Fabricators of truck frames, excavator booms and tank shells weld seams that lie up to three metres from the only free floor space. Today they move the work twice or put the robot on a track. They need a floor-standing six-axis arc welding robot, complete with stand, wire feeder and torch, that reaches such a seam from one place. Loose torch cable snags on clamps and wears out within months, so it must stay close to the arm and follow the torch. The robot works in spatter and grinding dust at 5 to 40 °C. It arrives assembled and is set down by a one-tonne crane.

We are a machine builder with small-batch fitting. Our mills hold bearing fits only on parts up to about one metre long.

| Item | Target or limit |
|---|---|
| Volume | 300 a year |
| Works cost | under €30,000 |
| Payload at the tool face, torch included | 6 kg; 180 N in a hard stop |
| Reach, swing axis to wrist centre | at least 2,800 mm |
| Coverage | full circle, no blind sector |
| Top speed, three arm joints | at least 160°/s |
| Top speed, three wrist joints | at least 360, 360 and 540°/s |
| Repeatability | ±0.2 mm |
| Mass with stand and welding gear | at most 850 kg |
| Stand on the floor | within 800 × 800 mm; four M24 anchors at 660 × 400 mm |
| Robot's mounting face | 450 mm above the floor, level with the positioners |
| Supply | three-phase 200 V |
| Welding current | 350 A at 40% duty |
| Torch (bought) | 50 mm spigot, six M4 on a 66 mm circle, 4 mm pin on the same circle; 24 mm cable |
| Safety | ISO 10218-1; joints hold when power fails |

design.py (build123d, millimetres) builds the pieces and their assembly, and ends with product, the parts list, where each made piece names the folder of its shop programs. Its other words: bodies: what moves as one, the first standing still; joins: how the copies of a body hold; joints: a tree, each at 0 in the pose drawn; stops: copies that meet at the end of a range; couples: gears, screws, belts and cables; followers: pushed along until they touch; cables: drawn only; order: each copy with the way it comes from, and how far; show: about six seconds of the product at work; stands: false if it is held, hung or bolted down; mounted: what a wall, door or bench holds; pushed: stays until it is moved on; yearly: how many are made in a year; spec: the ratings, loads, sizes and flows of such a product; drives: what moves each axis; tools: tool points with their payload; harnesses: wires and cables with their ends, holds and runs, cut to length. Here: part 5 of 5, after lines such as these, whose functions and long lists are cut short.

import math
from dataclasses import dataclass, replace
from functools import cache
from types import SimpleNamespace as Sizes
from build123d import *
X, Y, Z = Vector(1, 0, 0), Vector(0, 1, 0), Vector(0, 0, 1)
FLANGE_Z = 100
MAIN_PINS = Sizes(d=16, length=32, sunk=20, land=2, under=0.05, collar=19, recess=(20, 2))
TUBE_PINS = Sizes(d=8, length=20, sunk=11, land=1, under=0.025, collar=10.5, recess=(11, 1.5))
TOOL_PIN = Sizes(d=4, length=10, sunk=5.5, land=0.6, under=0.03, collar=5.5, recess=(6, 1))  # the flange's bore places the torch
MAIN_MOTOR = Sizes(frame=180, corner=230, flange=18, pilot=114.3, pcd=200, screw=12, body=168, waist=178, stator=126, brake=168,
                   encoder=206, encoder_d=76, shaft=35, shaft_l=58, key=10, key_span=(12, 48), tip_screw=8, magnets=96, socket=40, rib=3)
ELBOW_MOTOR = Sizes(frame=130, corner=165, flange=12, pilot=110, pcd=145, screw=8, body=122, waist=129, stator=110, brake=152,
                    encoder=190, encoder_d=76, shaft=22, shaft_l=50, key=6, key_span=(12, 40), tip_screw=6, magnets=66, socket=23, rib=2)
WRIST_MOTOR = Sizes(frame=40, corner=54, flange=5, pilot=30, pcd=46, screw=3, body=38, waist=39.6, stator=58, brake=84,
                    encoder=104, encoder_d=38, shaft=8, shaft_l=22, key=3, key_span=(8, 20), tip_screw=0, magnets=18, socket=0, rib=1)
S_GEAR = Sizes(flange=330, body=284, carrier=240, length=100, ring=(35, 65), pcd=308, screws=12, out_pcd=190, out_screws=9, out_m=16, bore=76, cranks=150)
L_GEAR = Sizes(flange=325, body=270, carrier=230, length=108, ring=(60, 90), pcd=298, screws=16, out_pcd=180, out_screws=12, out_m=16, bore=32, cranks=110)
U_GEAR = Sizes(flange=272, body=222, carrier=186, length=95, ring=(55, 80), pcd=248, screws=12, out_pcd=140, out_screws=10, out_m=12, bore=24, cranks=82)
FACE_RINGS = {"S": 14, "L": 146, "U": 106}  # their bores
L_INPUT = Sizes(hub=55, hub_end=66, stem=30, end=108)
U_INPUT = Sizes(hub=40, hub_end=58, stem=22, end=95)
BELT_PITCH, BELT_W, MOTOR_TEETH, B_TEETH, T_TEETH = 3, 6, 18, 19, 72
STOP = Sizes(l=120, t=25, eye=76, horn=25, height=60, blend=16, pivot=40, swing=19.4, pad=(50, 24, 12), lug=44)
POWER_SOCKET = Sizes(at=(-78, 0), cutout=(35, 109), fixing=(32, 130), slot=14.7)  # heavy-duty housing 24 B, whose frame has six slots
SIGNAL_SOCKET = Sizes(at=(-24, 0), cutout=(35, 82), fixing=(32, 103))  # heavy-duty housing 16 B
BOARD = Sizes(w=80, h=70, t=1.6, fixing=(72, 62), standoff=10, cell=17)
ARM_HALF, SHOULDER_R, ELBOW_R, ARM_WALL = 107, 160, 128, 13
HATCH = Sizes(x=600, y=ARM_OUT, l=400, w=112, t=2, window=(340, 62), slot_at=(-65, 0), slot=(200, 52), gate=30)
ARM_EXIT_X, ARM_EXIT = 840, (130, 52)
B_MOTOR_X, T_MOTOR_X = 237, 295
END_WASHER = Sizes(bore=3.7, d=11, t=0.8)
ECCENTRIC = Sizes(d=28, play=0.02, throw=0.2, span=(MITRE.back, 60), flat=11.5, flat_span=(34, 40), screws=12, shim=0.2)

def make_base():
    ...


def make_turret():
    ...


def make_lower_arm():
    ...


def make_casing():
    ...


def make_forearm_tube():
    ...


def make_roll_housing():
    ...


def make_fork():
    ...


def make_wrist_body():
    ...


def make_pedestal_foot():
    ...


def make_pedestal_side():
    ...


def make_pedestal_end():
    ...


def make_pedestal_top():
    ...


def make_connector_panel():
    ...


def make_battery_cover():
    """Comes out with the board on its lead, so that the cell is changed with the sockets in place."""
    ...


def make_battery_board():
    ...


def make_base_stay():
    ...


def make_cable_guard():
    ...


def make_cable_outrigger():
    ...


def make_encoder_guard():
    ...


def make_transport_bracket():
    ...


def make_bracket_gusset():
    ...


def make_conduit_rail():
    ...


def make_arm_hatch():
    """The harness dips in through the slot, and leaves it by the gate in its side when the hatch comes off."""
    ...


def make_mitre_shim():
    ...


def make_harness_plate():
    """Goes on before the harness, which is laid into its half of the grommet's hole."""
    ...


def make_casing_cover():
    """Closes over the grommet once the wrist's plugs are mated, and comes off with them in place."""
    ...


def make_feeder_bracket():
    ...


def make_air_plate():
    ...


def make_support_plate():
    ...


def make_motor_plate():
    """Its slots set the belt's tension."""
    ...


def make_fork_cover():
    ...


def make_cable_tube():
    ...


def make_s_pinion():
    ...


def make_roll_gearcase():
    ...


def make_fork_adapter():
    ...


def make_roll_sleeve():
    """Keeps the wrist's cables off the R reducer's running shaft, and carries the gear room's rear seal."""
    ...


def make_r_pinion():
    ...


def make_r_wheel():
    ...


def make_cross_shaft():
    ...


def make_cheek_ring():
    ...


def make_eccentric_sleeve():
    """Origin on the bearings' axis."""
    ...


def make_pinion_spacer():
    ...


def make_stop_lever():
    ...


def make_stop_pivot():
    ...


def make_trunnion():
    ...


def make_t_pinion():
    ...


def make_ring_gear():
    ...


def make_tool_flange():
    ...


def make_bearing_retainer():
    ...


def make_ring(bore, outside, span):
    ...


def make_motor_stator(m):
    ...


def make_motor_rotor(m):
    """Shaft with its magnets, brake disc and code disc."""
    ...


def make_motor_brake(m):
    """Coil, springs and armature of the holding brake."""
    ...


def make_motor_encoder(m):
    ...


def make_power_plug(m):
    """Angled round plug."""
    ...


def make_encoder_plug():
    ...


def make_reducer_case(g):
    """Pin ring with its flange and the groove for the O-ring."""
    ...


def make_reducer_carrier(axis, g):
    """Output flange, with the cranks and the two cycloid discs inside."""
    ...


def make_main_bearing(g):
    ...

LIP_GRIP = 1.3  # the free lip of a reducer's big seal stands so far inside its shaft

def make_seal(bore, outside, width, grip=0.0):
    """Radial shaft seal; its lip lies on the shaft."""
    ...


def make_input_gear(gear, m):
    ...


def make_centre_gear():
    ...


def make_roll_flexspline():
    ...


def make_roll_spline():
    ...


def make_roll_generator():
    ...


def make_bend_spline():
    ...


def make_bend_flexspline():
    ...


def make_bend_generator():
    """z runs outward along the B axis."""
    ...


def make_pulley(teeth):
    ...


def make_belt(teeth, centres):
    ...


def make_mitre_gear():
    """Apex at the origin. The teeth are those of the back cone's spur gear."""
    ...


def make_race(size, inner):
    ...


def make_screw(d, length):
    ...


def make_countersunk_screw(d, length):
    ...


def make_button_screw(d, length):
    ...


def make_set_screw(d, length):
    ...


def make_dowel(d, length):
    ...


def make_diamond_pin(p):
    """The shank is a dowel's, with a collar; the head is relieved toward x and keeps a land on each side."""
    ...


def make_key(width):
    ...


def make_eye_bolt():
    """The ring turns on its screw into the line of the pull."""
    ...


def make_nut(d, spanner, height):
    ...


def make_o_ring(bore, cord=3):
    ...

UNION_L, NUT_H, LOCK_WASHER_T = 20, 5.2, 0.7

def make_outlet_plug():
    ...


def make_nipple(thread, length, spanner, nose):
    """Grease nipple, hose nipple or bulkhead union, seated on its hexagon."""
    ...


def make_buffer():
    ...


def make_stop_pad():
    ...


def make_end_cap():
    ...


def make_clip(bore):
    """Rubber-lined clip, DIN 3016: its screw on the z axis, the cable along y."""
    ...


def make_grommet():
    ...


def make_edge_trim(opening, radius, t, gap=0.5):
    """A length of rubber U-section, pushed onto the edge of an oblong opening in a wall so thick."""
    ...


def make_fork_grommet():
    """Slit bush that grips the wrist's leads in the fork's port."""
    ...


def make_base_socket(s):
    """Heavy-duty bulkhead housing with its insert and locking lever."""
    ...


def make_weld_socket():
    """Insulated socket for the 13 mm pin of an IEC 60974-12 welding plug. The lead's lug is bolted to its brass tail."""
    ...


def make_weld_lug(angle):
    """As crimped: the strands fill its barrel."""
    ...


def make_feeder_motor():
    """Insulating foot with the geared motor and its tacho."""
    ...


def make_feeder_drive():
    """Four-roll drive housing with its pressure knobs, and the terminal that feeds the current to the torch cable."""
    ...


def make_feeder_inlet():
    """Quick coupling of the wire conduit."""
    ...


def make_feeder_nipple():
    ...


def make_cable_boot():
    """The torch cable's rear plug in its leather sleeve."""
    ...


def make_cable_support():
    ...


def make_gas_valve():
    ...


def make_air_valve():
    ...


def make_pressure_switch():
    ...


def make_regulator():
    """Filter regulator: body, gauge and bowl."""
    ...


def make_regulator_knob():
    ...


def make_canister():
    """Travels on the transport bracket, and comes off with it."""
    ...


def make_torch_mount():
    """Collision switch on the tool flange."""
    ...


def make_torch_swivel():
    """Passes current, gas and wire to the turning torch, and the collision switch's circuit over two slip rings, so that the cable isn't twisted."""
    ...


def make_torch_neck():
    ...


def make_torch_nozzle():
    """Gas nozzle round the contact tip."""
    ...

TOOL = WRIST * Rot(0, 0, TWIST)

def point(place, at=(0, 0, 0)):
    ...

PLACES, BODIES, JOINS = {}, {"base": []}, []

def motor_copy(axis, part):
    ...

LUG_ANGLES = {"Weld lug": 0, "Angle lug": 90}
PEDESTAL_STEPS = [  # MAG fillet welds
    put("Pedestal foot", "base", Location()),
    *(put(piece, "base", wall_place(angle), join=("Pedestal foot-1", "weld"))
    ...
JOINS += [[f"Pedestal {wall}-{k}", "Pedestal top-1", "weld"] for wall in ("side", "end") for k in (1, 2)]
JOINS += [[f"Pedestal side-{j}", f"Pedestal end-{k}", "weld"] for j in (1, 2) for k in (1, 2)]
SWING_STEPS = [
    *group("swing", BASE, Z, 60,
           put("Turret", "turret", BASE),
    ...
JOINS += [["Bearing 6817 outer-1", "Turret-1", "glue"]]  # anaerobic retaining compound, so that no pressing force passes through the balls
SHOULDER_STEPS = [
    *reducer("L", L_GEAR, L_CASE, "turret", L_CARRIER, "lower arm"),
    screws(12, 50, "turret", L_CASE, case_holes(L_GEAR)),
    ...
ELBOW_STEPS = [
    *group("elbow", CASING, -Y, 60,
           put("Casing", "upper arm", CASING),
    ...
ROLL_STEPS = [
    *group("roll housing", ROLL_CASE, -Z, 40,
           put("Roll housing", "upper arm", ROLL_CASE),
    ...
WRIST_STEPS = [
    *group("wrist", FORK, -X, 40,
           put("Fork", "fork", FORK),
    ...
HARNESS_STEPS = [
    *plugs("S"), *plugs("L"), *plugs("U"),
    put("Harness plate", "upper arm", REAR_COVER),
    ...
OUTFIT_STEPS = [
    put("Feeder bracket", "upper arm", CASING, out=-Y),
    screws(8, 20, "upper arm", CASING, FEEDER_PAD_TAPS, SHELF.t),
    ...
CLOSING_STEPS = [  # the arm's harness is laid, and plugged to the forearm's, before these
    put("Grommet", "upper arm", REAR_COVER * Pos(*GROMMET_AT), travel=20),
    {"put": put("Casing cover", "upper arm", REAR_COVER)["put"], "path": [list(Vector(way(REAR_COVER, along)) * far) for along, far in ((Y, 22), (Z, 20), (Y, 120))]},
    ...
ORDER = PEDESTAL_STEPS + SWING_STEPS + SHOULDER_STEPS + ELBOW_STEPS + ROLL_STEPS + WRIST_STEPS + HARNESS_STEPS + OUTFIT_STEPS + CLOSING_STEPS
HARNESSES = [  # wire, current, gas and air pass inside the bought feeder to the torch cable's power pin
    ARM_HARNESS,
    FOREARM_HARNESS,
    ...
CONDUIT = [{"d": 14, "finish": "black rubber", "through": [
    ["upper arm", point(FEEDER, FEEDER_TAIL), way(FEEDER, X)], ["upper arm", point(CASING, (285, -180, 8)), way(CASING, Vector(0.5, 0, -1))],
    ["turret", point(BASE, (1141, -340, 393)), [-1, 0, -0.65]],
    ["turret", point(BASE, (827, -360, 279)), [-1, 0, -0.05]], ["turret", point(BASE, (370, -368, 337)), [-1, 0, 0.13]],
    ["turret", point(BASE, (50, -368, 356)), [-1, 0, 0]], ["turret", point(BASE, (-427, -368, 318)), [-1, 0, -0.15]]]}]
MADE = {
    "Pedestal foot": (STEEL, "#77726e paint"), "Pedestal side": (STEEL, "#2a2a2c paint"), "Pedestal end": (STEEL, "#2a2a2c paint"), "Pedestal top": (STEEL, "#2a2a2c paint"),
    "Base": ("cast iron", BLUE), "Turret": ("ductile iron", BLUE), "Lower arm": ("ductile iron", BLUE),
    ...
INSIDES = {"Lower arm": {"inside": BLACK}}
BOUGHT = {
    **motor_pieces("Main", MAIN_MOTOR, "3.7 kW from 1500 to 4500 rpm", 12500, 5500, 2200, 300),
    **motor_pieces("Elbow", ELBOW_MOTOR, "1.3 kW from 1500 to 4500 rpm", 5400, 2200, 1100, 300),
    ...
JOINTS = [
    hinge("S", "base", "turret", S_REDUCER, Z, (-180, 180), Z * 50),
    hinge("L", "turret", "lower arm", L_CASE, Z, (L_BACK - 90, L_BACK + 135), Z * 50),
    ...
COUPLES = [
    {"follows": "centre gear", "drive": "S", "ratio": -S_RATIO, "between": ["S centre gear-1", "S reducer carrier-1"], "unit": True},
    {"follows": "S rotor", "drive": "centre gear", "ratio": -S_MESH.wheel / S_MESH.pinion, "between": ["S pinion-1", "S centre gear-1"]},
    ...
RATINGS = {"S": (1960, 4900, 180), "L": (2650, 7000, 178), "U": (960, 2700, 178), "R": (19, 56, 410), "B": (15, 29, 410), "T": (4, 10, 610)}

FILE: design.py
SHOW = [
    {"move": {"S": 35, "L": 63, "U": 70, "R": -70, "B": 75, "T": -25}, "seconds": 1.6},
    {"move": {"S": 50, "L": 92, "U": 68, "R": -50, "B": 80, "T": -100}, "seconds": 1},
    {"move": {"S": 10, "L": 96, "U": 76, "R": -90, "B": 72, "T": 120}, "seconds": 2.6, "steady": True},
    {"move": {"S": 0, "L": 0, "U": 0, "R": 0, "B": 0, "T": 0}, "seconds": 1.6},
]


def copies(piece, shape):
    return [place * shape for place in PLACES[piece]]


if __name__ == "__main__":
    assembly = Compound(children=[
        *copies("Pedestal foot", make_pedestal_foot()),  # Pedestal foot
        *copies("Pedestal side", make_pedestal_side()),  # Pedestal side
        *copies("Pedestal end", make_pedestal_end()),  # Pedestal end
        *copies("Pedestal top", make_pedestal_top()),  # Pedestal top
        *copies("Base", make_base()),  # Base
        *copies("Turret", make_turret()),  # Turret
        *copies("Lower arm", make_lower_arm()),  # Lower arm
        *copies("Casing", make_casing()),  # Casing
        *copies("Forearm tube", make_forearm_tube()),  # Forearm tube
        *copies("Roll housing", make_roll_housing()),  # Roll housing
        *copies("Fork", make_fork()),  # Fork
        *copies("Wrist body", make_wrist_body()),  # Wrist body
        *copies("Roll gearcase", make_roll_gearcase()),  # Roll gearcase
        *copies("Fork cover", make_fork_cover()),  # Fork cover
        *copies("Bearing retainer", make_bearing_retainer()),  # Bearing retainer
        *copies("Fork adapter", make_fork_adapter()),  # Fork adapter
        *copies("Connector panel", make_connector_panel()),  # Connector panel
        *copies("Battery cover", make_battery_cover()),  # Battery cover
        *copies("Arm hatch", make_arm_hatch()),  # Arm hatch
        *copies("Casing cover", make_casing_cover()),  # Casing cover
        *copies("Harness plate", make_harness_plate()),  # Harness plate
        *copies("Cable outrigger", make_cable_outrigger()),  # Cable outrigger
        *copies("Base stay", make_base_stay()),  # Base stay
        *copies("Motor plate", make_motor_plate()),  # Motor plate
        *copies("Cable guard", make_cable_guard()),  # Cable guard
        *copies("Encoder guard", make_encoder_guard()),  # Encoder guard
        *copies("Air plate", make_air_plate()),  # Air plate
        *copies("Support plate", make_support_plate()),  # Support plate
        *copies("Conduit rail", make_conduit_rail()),  # Conduit rail
        *copies("Transport bracket", make_transport_bracket()),  # Transport bracket
        *copies("Bracket gusset", make_bracket_gusset()),  # Bracket gusset
        *copies("Feeder bracket", make_feeder_bracket()),  # Feeder bracket
        *copies("Cable tube", make_cable_tube()),  # Cable tube
        *copies("Trunnion", make_trunnion()),  # Trunnion
        *copies("Tool flange", make_tool_flange()),  # Tool flange
        *copies("S pinion", make_s_pinion()),  # S pinion
        *copies("R pinion", make_r_pinion()),  # R pinion
        *copies("R wheel", make_r_wheel()),  # R wheel
        *copies("T pinion", make_t_pinion()),  # T pinion
        *copies("Ring gear", make_ring_gear()),  # Ring gear
        *copies("Cross shaft", make_cross_shaft()),  # Cross shaft
        *copies("Battery board", make_battery_board()),  # Battery board
        *copies("Roll sleeve", make_roll_sleeve()),  # Roll sleeve
        *copies("Eccentric sleeve", make_eccentric_sleeve()),  # Eccentric sleeve
        *copies("Pinion spacer", make_pinion_spacer()),  # Pinion spacer
        *copies("Mitre shim", make_mitre_shim()),  # Mitre shim
        *copies("Cheek ring", make_cheek_ring()),  # Cheek ring
        *copies("Stop lever", make_stop_lever()),  # Stop lever
        *copies("Stop pivot", make_stop_pivot()),  # Stop pivot
        *copies("Main motor stator", make_motor_stator(MAIN_MOTOR)),  # Main motor stator
        *copies("Main motor rotor", make_motor_rotor(MAIN_MOTOR)),  # Main motor rotor
        *copies("Main motor brake", make_motor_brake(MAIN_MOTOR)),  # Main motor brake
        *copies("Main motor encoder", make_motor_encoder(MAIN_MOTOR)),  # Main motor encoder
        *copies("Elbow motor stator", make_motor_stator(ELBOW_MOTOR)),  # Elbow motor stator
        *copies("Elbow motor rotor", make_motor_rotor(ELBOW_MOTOR)),  # Elbow motor rotor
        *copies("Elbow motor brake", make_motor_brake(ELBOW_MOTOR)),  # Elbow motor brake
        *copies("Elbow motor encoder", make_motor_encoder(ELBOW_MOTOR)),  # Elbow motor encoder
        *copies("Wrist motor stator", make_motor_stator(WRIST_MOTOR)),  # Wrist motor stator
        *copies("Wrist motor rotor", make_motor_rotor(WRIST_MOTOR)),  # Wrist motor rotor
        *copies("Wrist motor brake", make_motor_brake(WRIST_MOTOR)),  # Wrist motor brake
        *copies("Wrist motor encoder", make_motor_encoder(WRIST_MOTOR)),  # Wrist motor encoder
        *copies("S reducer case", make_reducer_case(S_GEAR)),  # S reducer case
        *copies("S reducer carrier", make_reducer_carrier("S", S_GEAR)),  # S reducer carrier
        *copies("S main bearing", make_main_bearing(S_GEAR)),  # S main bearing
        *copies("S reducer seal", make_seal(S_GEAR.carrier, S_GEAR.carrier + 20, 12, LIP_GRIP)),  # S reducer seal
        *copies("S centre gear", make_centre_gear()),  # S centre gear
        *copies("S O-ring", make_o_ring(S_GEAR.body - 5)),  # S O-ring
        *copies("L reducer case", make_reducer_case(L_GEAR)),  # L reducer case
        *copies("L reducer carrier", make_reducer_carrier("L", L_GEAR)),  # L reducer carrier
        *copies("L main bearing", make_main_bearing(L_GEAR)),  # L main bearing
        *copies("L reducer seal", make_seal(L_GEAR.carrier, L_GEAR.carrier + 20, 12, LIP_GRIP)),  # L reducer seal
        *copies("L input gear", make_input_gear(L_INPUT, MAIN_MOTOR)),  # L input gear
        *copies("L O-ring", make_o_ring(L_GEAR.body - 5)),  # L O-ring
        *copies("U reducer case", make_reducer_case(U_GEAR)),  # U reducer case
        *copies("U reducer carrier", make_reducer_carrier("U", U_GEAR)),  # U reducer carrier
        *copies("U main bearing", make_main_bearing(U_GEAR)),  # U main bearing
        *copies("U reducer seal", make_seal(U_GEAR.carrier, U_GEAR.carrier + 20, 12, LIP_GRIP)),  # U reducer seal
        *copies("U input gear", make_input_gear(U_INPUT, ELBOW_MOTOR)),  # U input gear
        *copies("U O-ring", make_o_ring(U_GEAR.body - 5)),  # U O-ring
        *copies("S face O-ring", make_o_ring(FACE_RINGS["S"])),  # S face O-ring
        *copies("L face O-ring", make_o_ring(FACE_RINGS["L"])),  # L face O-ring
        *copies("U face O-ring", make_o_ring(FACE_RINGS["U"])),  # U face O-ring
        *copies("R flexspline", make_roll_flexspline()),  # R flexspline
        *copies("R circular spline", make_roll_spline()),  # R circular spline
        *copies("R wave generator", make_roll_generator()),  # R wave generator
        *copies("B circular spline", make_bend_spline()),  # B circular spline
        *copies("B flexspline", make_bend_flexspline()),  # B flexspline
        *copies("B wave generator", make_bend_generator()),  # B wave generator
        *copies("Motor pulley", make_pulley(MOTOR_TEETH)),  # Motor pulley
        *copies("B pulley", make_pulley(B_TEETH)),  # B pulley
        *copies("T pulley", make_pulley(T_TEETH)),  # T pulley
        *copies("B belt", make_belt(B_TEETH, B_MOTOR_X)),  # B belt
        *copies("T belt", make_belt(T_TEETH, T_MOTOR_X)),  # T belt
        *copies("Mitre gear", make_mitre_gear()),  # Mitre gear
        *copies("Bearing 6801 inner", make_race("6801", inner=True)),  # Bearing 6801 inner
        *copies("Bearing 6801 outer", make_race("6801", inner=False)),  # Bearing 6801 outer
        *copies("Bearing 6801 2RS inner", make_race("6801", inner=True)),  # Bearing 6801 2RS inner
        *copies("Bearing 6801 2RS outer", make_race("6801", inner=False)),  # Bearing 6801 2RS outer
        *copies("Bearing 6812 inner", make_race("6812", inner=True)),  # Bearing 6812 inner
        *copies("Bearing 6812 outer", make_race("6812", inner=False)),  # Bearing 6812 outer
        *copies("Bearing 6900 inner", make_race("6900", inner=True)),  # Bearing 6900 inner
        *copies("Bearing 6900 outer", make_race("6900", inner=False)),  # Bearing 6900 outer
        *copies("Bearing 6806 inner", make_race("6806", inner=True)),  # Bearing 6806 inner
        *copies("Bearing 6806 outer", make_race("6806", inner=False)),  # Bearing 6806 outer
        *copies("Bearing 6817 inner", make_race("6817", inner=True)),  # Bearing 6817 inner
        *copies("Bearing 6817 outer", make_race("6817", inner=False)),  # Bearing 6817 outer
        *copies("Bearing RA7008 inner", make_race("RA7008", inner=True)),  # Bearing RA7008 inner
        *copies("Bearing RA7008 outer", make_race("RA7008", inner=False)),  # Bearing RA7008 outer
        *copies("Seal 70x98", make_seal(70, 98, 10)),  # Seal 70x98
        *copies("Seal 65x85", make_seal(65, 85, 10)),  # Seal 65x85
        *copies("Seal 55x72", make_seal(55, 72, 9)),  # Seal 55x72
        *copies("Seal 40x55", make_seal(40, 55, 8)),  # Seal 40x55
        *copies("Seal 105x125", make_seal(105, 125, 8)),  # Seal 105x125
        *copies("Seal 55x63", make_seal(55, 63, 5)),  # Seal 55x63
        *copies("Seal 20x28", make_seal(20, 28, 4)),  # Seal 20x28
        *copies("Seal 12x19", make_seal(12, 19, 3)),  # Seal 12x19
        *copies("Button screw M3x8", make_button_screw(3, 8)),  # Button screw M3x8
        *copies("End washer", make_ring(END_WASHER.bore, END_WASHER.d, (0, END_WASHER.t))),  # End washer
        *copies("Set screw M4x12", make_set_screw(4, 12)),  # Set screw M4x12
        *copies("Set screw M3x3", make_set_screw(3, 3)),  # Set screw M3x3
        *copies("Set screw M4x20", make_set_screw(4, 20)),  # Set screw M4x20
        *copies("Clip 31", make_clip(31)),  # Clip 31
        *copies("Clip 25", make_clip(25)),  # Clip 25
        *copies("Clip 38", make_clip(38)),  # Clip 38
        *copies("Clip 13", make_clip(13)),  # Clip 13
        *copies("Clip 11", make_clip(11)),  # Clip 11
        *copies("Clip 7", make_clip(7)),  # Clip 7
        *copies("Countersunk screw M3x8", make_countersunk_screw(3, 8)),  # Countersunk screw M3x8
        *copies("Countersunk screw M3x10", make_countersunk_screw(3, 10)),  # Countersunk screw M3x10
        *copies("Countersunk screw M8x20", make_countersunk_screw(8, 20)),  # Countersunk screw M8x20
        *copies("Washer M20", make_ring(21, 37, (0, 3))),  # Washer M20
        *copies("Dowel 8x20", make_dowel(8, 20)),  # Dowel 8x20
        *copies("Dowel 16x32", make_dowel(16, 32)),  # Dowel 16x32
        *copies("Diamond pin 4x10", make_diamond_pin(TOOL_PIN)),  # Diamond pin 4x10
        *copies("Diamond pin 8x20", make_diamond_pin(TUBE_PINS)),  # Diamond pin 8x20
        *copies("Diamond pin 16x32", make_diamond_pin(MAIN_PINS)),  # Diamond pin 16x32
        *copies("Key 2x6", make_key(2)),  # Key 2x6
        *copies("Key 3x6", make_key(3)),  # Key 3x6
        *copies("Sleeve shim", make_ring(20, ECCENTRIC.d - 0.1, (0, ECCENTRIC.shim))),  # Sleeve shim
        *copies("Eye bolt", make_eye_bolt()),  # Eye bolt
        *copies("Bonding screw", make_screw(6, 12)),  # Bonding screw
        *copies("Standoff", make_ring(3, 4.2, (0, BOARD.standoff))),  # Standoff
        *copies("Nut M6", make_nut(6, 10, NUT_H)),  # Nut M6
        *copies("Union nut", make_nut(12, 18, 6)),  # Union nut
        *copies("Earth screw", make_screw(6, 20)),  # Earth screw
        *copies("Earth washer", make_ring(6.4, 12, (0, 1.6))),  # Earth washer
        *copies("Tube O-ring", make_o_ring(72, 2)),  # Tube O-ring
        *copies("Buffer", make_buffer()),  # Buffer
        *copies("Stop pad", make_stop_pad()),  # Stop pad
        *copies("Hatch trim", make_edge_trim(HATCH.slot, 25, HATCH.t, HATCH.gate)),  # Hatch trim
        *copies("Exit trim", make_edge_trim(ARM_EXIT, 24, ARM_WALL + 2)),  # Exit trim
        *copies("Fork grommet", make_fork_grommet()),  # Fork grommet
        *copies("End cap", make_end_cap()),  # End cap
        *copies("Grommet", make_grommet()),  # Grommet
        *copies("Grease nipple", make_nipple(8, 8, 14, 7)),  # Grease nipple
        *copies("Inlet nipple", make_nipple(10, 8, 14, 7)),  # Inlet nipple
        *copies("Outlet plug", make_outlet_plug()),  # Outlet plug
        *copies("Set screw M8x8", make_set_screw(8, 8)),  # Set screw M8x8
        *copies("Lock washer", make_ring(6.4, 11, (0, LOCK_WASHER_T))),  # Lock washer
        *copies("Vent plug", make_set_screw(8, 8)),  # Vent plug
        *copies("Bulkhead union", make_nipple(12, UNION_L, 17, 11)),  # Bulkhead union
        *copies("Base socket", make_base_socket(POWER_SOCKET)),  # Base socket
        *copies("Signal socket", make_base_socket(SIGNAL_SOCKET)),  # Signal socket
        *copies("Weld lug", make_weld_lug(LUG_ANGLES["Weld lug"])),  # Weld lug
        *copies("Angle lug", make_weld_lug(LUG_ANGLES["Angle lug"])),  # Angle lug
        *copies("Terminal screw", make_screw(10, 20)),  # Terminal screw
        *copies("Terminal washer", make_ring(10.5, 20, (0, 2))),  # Terminal washer
        *copies("Weld socket", make_weld_socket()),  # Weld socket
        *copies("Main motor plug", make_power_plug(MAIN_MOTOR)),  # Main motor plug
        *copies("Elbow motor plug", make_power_plug(ELBOW_MOTOR)),  # Elbow motor plug
        *copies("Encoder plug", make_encoder_plug()),  # Encoder plug
        *copies("Feeder motor", make_feeder_motor()),  # Feeder motor
        *copies("Feeder drive", make_feeder_drive()),  # Feeder drive
        *copies("Feeder inlet", make_feeder_inlet()),  # Feeder inlet
        *copies("Feeder nipple", make_feeder_nipple()),  # Feeder nipple
        *copies("Gas valve", make_gas_valve()),  # Gas valve
        *copies("Air valve", make_air_valve()),  # Air valve
        *copies("Pressure switch", make_pressure_switch()),  # Pressure switch
        *copies("Regulator", make_regulator()),  # Regulator
        *copies("Regulator knob", make_regulator_knob()),  # Regulator knob
        *copies("Canister", make_canister()),  # Canister
        *copies("Cable support", make_cable_support()),  # Cable support
        *copies("Cable boot", make_cable_boot()),  # Cable boot
        *copies("Torch mount", make_torch_mount()),  # Torch mount
        *copies("Torch swivel", make_torch_swivel()),  # Torch swivel
        *copies("Torch neck", make_torch_neck()),  # Torch neck
        *copies("Torch nozzle", make_torch_nozzle()),  # Torch nozzle
        *copies("Screw M3x8", make_screw(3, 8)),  # Screw M3x8
        *copies("Screw M3x10", make_screw(3, 10)),  # Screw M3x10
        *copies("Screw M3x16", make_screw(3, 16)),  # Screw M3x16
        *copies("Screw M4x6", make_screw(4, 6)),  # Screw M4x6
        *copies("Screw M4x8", make_screw(4, 8)),  # Screw M4x8
        *copies("Screw M4x10", make_screw(4, 10)),  # Screw M4x10
        *copies("Screw M4x12", make_screw(4, 12)),  # Screw M4x12
        *copies("Screw M4x16", make_screw(4, 16)),  # Screw M4x16
        *copies("Screw M4x20", make_screw(4, 20)),  # Screw M4x20
        *copies("Screw M4x25", make_screw(4, 25)),  # Screw M4x25
        *copies("Screw M4x30", make_screw(4, 30)),  # Screw M4x30
        *copies("Screw M5x10", make_screw(5, 10)),  # Screw M5x10
        *copies("Screw M5x12", make_screw(5, 12)),  # Screw M5x12
        *copies("Screw M5x16", make_screw(5, 16)),  # Screw M5x16
        *copies("Screw M5x20", make_screw(5, 20)),  # Screw M5x20
        *copies("Screw M6x8", make_screw(6, 8)),  # Screw M6x8
        *copies("Screw M6x10", make_screw(6, 10)),  # Screw M6x10
        *copies("Screw M6x12", make_screw(6, 12)),  # Screw M6x12
        *copies("Screw M6x16", make_screw(6, 16)),  # Screw M6x16
        *copies("Screw M6x35", make_screw(6, 35)),  # Screw M6x35
        *copies("Screw M6x40", make_screw(6, 40)),  # Screw M6x40
        *copies("Screw M6x60", make_screw(6, 60)),  # Screw M6x60
        *copies("Screw M8x16", make_screw(8, 16)),  # Screw M8x16
        *copies("Screw M8x20", make_screw(8, 20)),  # Screw M8x20
        *copies("Screw M8x30", make_screw(8, 30)),  # Screw M8x30
        *copies("Screw M8x50", make_screw(8, 50)),  # Screw M8x50
        *copies("Screw M8x70", make_screw(8, 70)),  # Screw M8x70
        *copies("Screw M8x90", make_screw(8, 90)),  # Screw M8x90
        *copies("Screw M10x25", make_screw(10, 25)),  # Screw M10x25
        *copies("Screw M10x30", make_screw(10, 30)),  # Screw M10x30
        *copies("Screw M10x40", make_screw(10, 40)),  # Screw M10x40
        *copies("Screw M12x35", make_screw(12, 35)),  # Screw M12x35
        *copies("Screw M12x50", make_screw(12, 50)),  # Screw M12x50
        *copies("Screw M16x50", make_screw(16, 50)),  # Screw M16x50
        *copies("Screw M20x55", make_screw(20, 55)),  # Screw M20x55
    ])

product = {
    "name": "Long-reach six-axis arc welding robot",
    "yearly": 300,
    "pieces": {**{name: {"folder": name.lower().replace(" ", "_"), "material": material, "finish": finish, **INSIDES.get(name, {})}
                  for name, (material, finish) in MADE.items()}, **BOUGHT},
    "bodies": BODIES,
    "joins": JOINS,
    "joints": JOINTS,
    "couples": COUPLES,
    "followers": [{"joint": "S stop", "between": ["Stop lever-1", "Turret-1"], "pushed": True}],
    "stops": [{"joint": "S stop", "at": s * STOP.swing, "between": ["Stop lever-1", f"Stop pad-{k}"]} for k, s in ((1, -1), (2, 1))],
    "drives": [{"joint": axis, "by": [motor_copy(axis, "stator"), motor_copy(axis, "rotor")], "rated": rated, "peak": peak, "speed": speed, "brake": True,
                **({"with": "B"} if axis == "T" else {})} for axis, (rated, peak, speed) in RATINGS.items()],
    "tools": [{"on": "Tool flange-1", "at": point(TOOL, Z * FLANGE_Z), "payload_kg": 6}],
    "harnesses": HARNESSES,
    "cables": CONDUIT,
    "order": ORDER,
    "show": SHOW,
    "stands": False,
    "mounted": ["Pedestal foot-1"],  # by four M24 floor anchors
    "spec": {"grams": 753000, "volts": 200,
             "loads": [{"on": "Tool flange-1", "newtons": 180, "way": [0, 0, -1], "at": point(TOOL, Z * FLANGE_Z)}]},  # the payload at 3 g
}
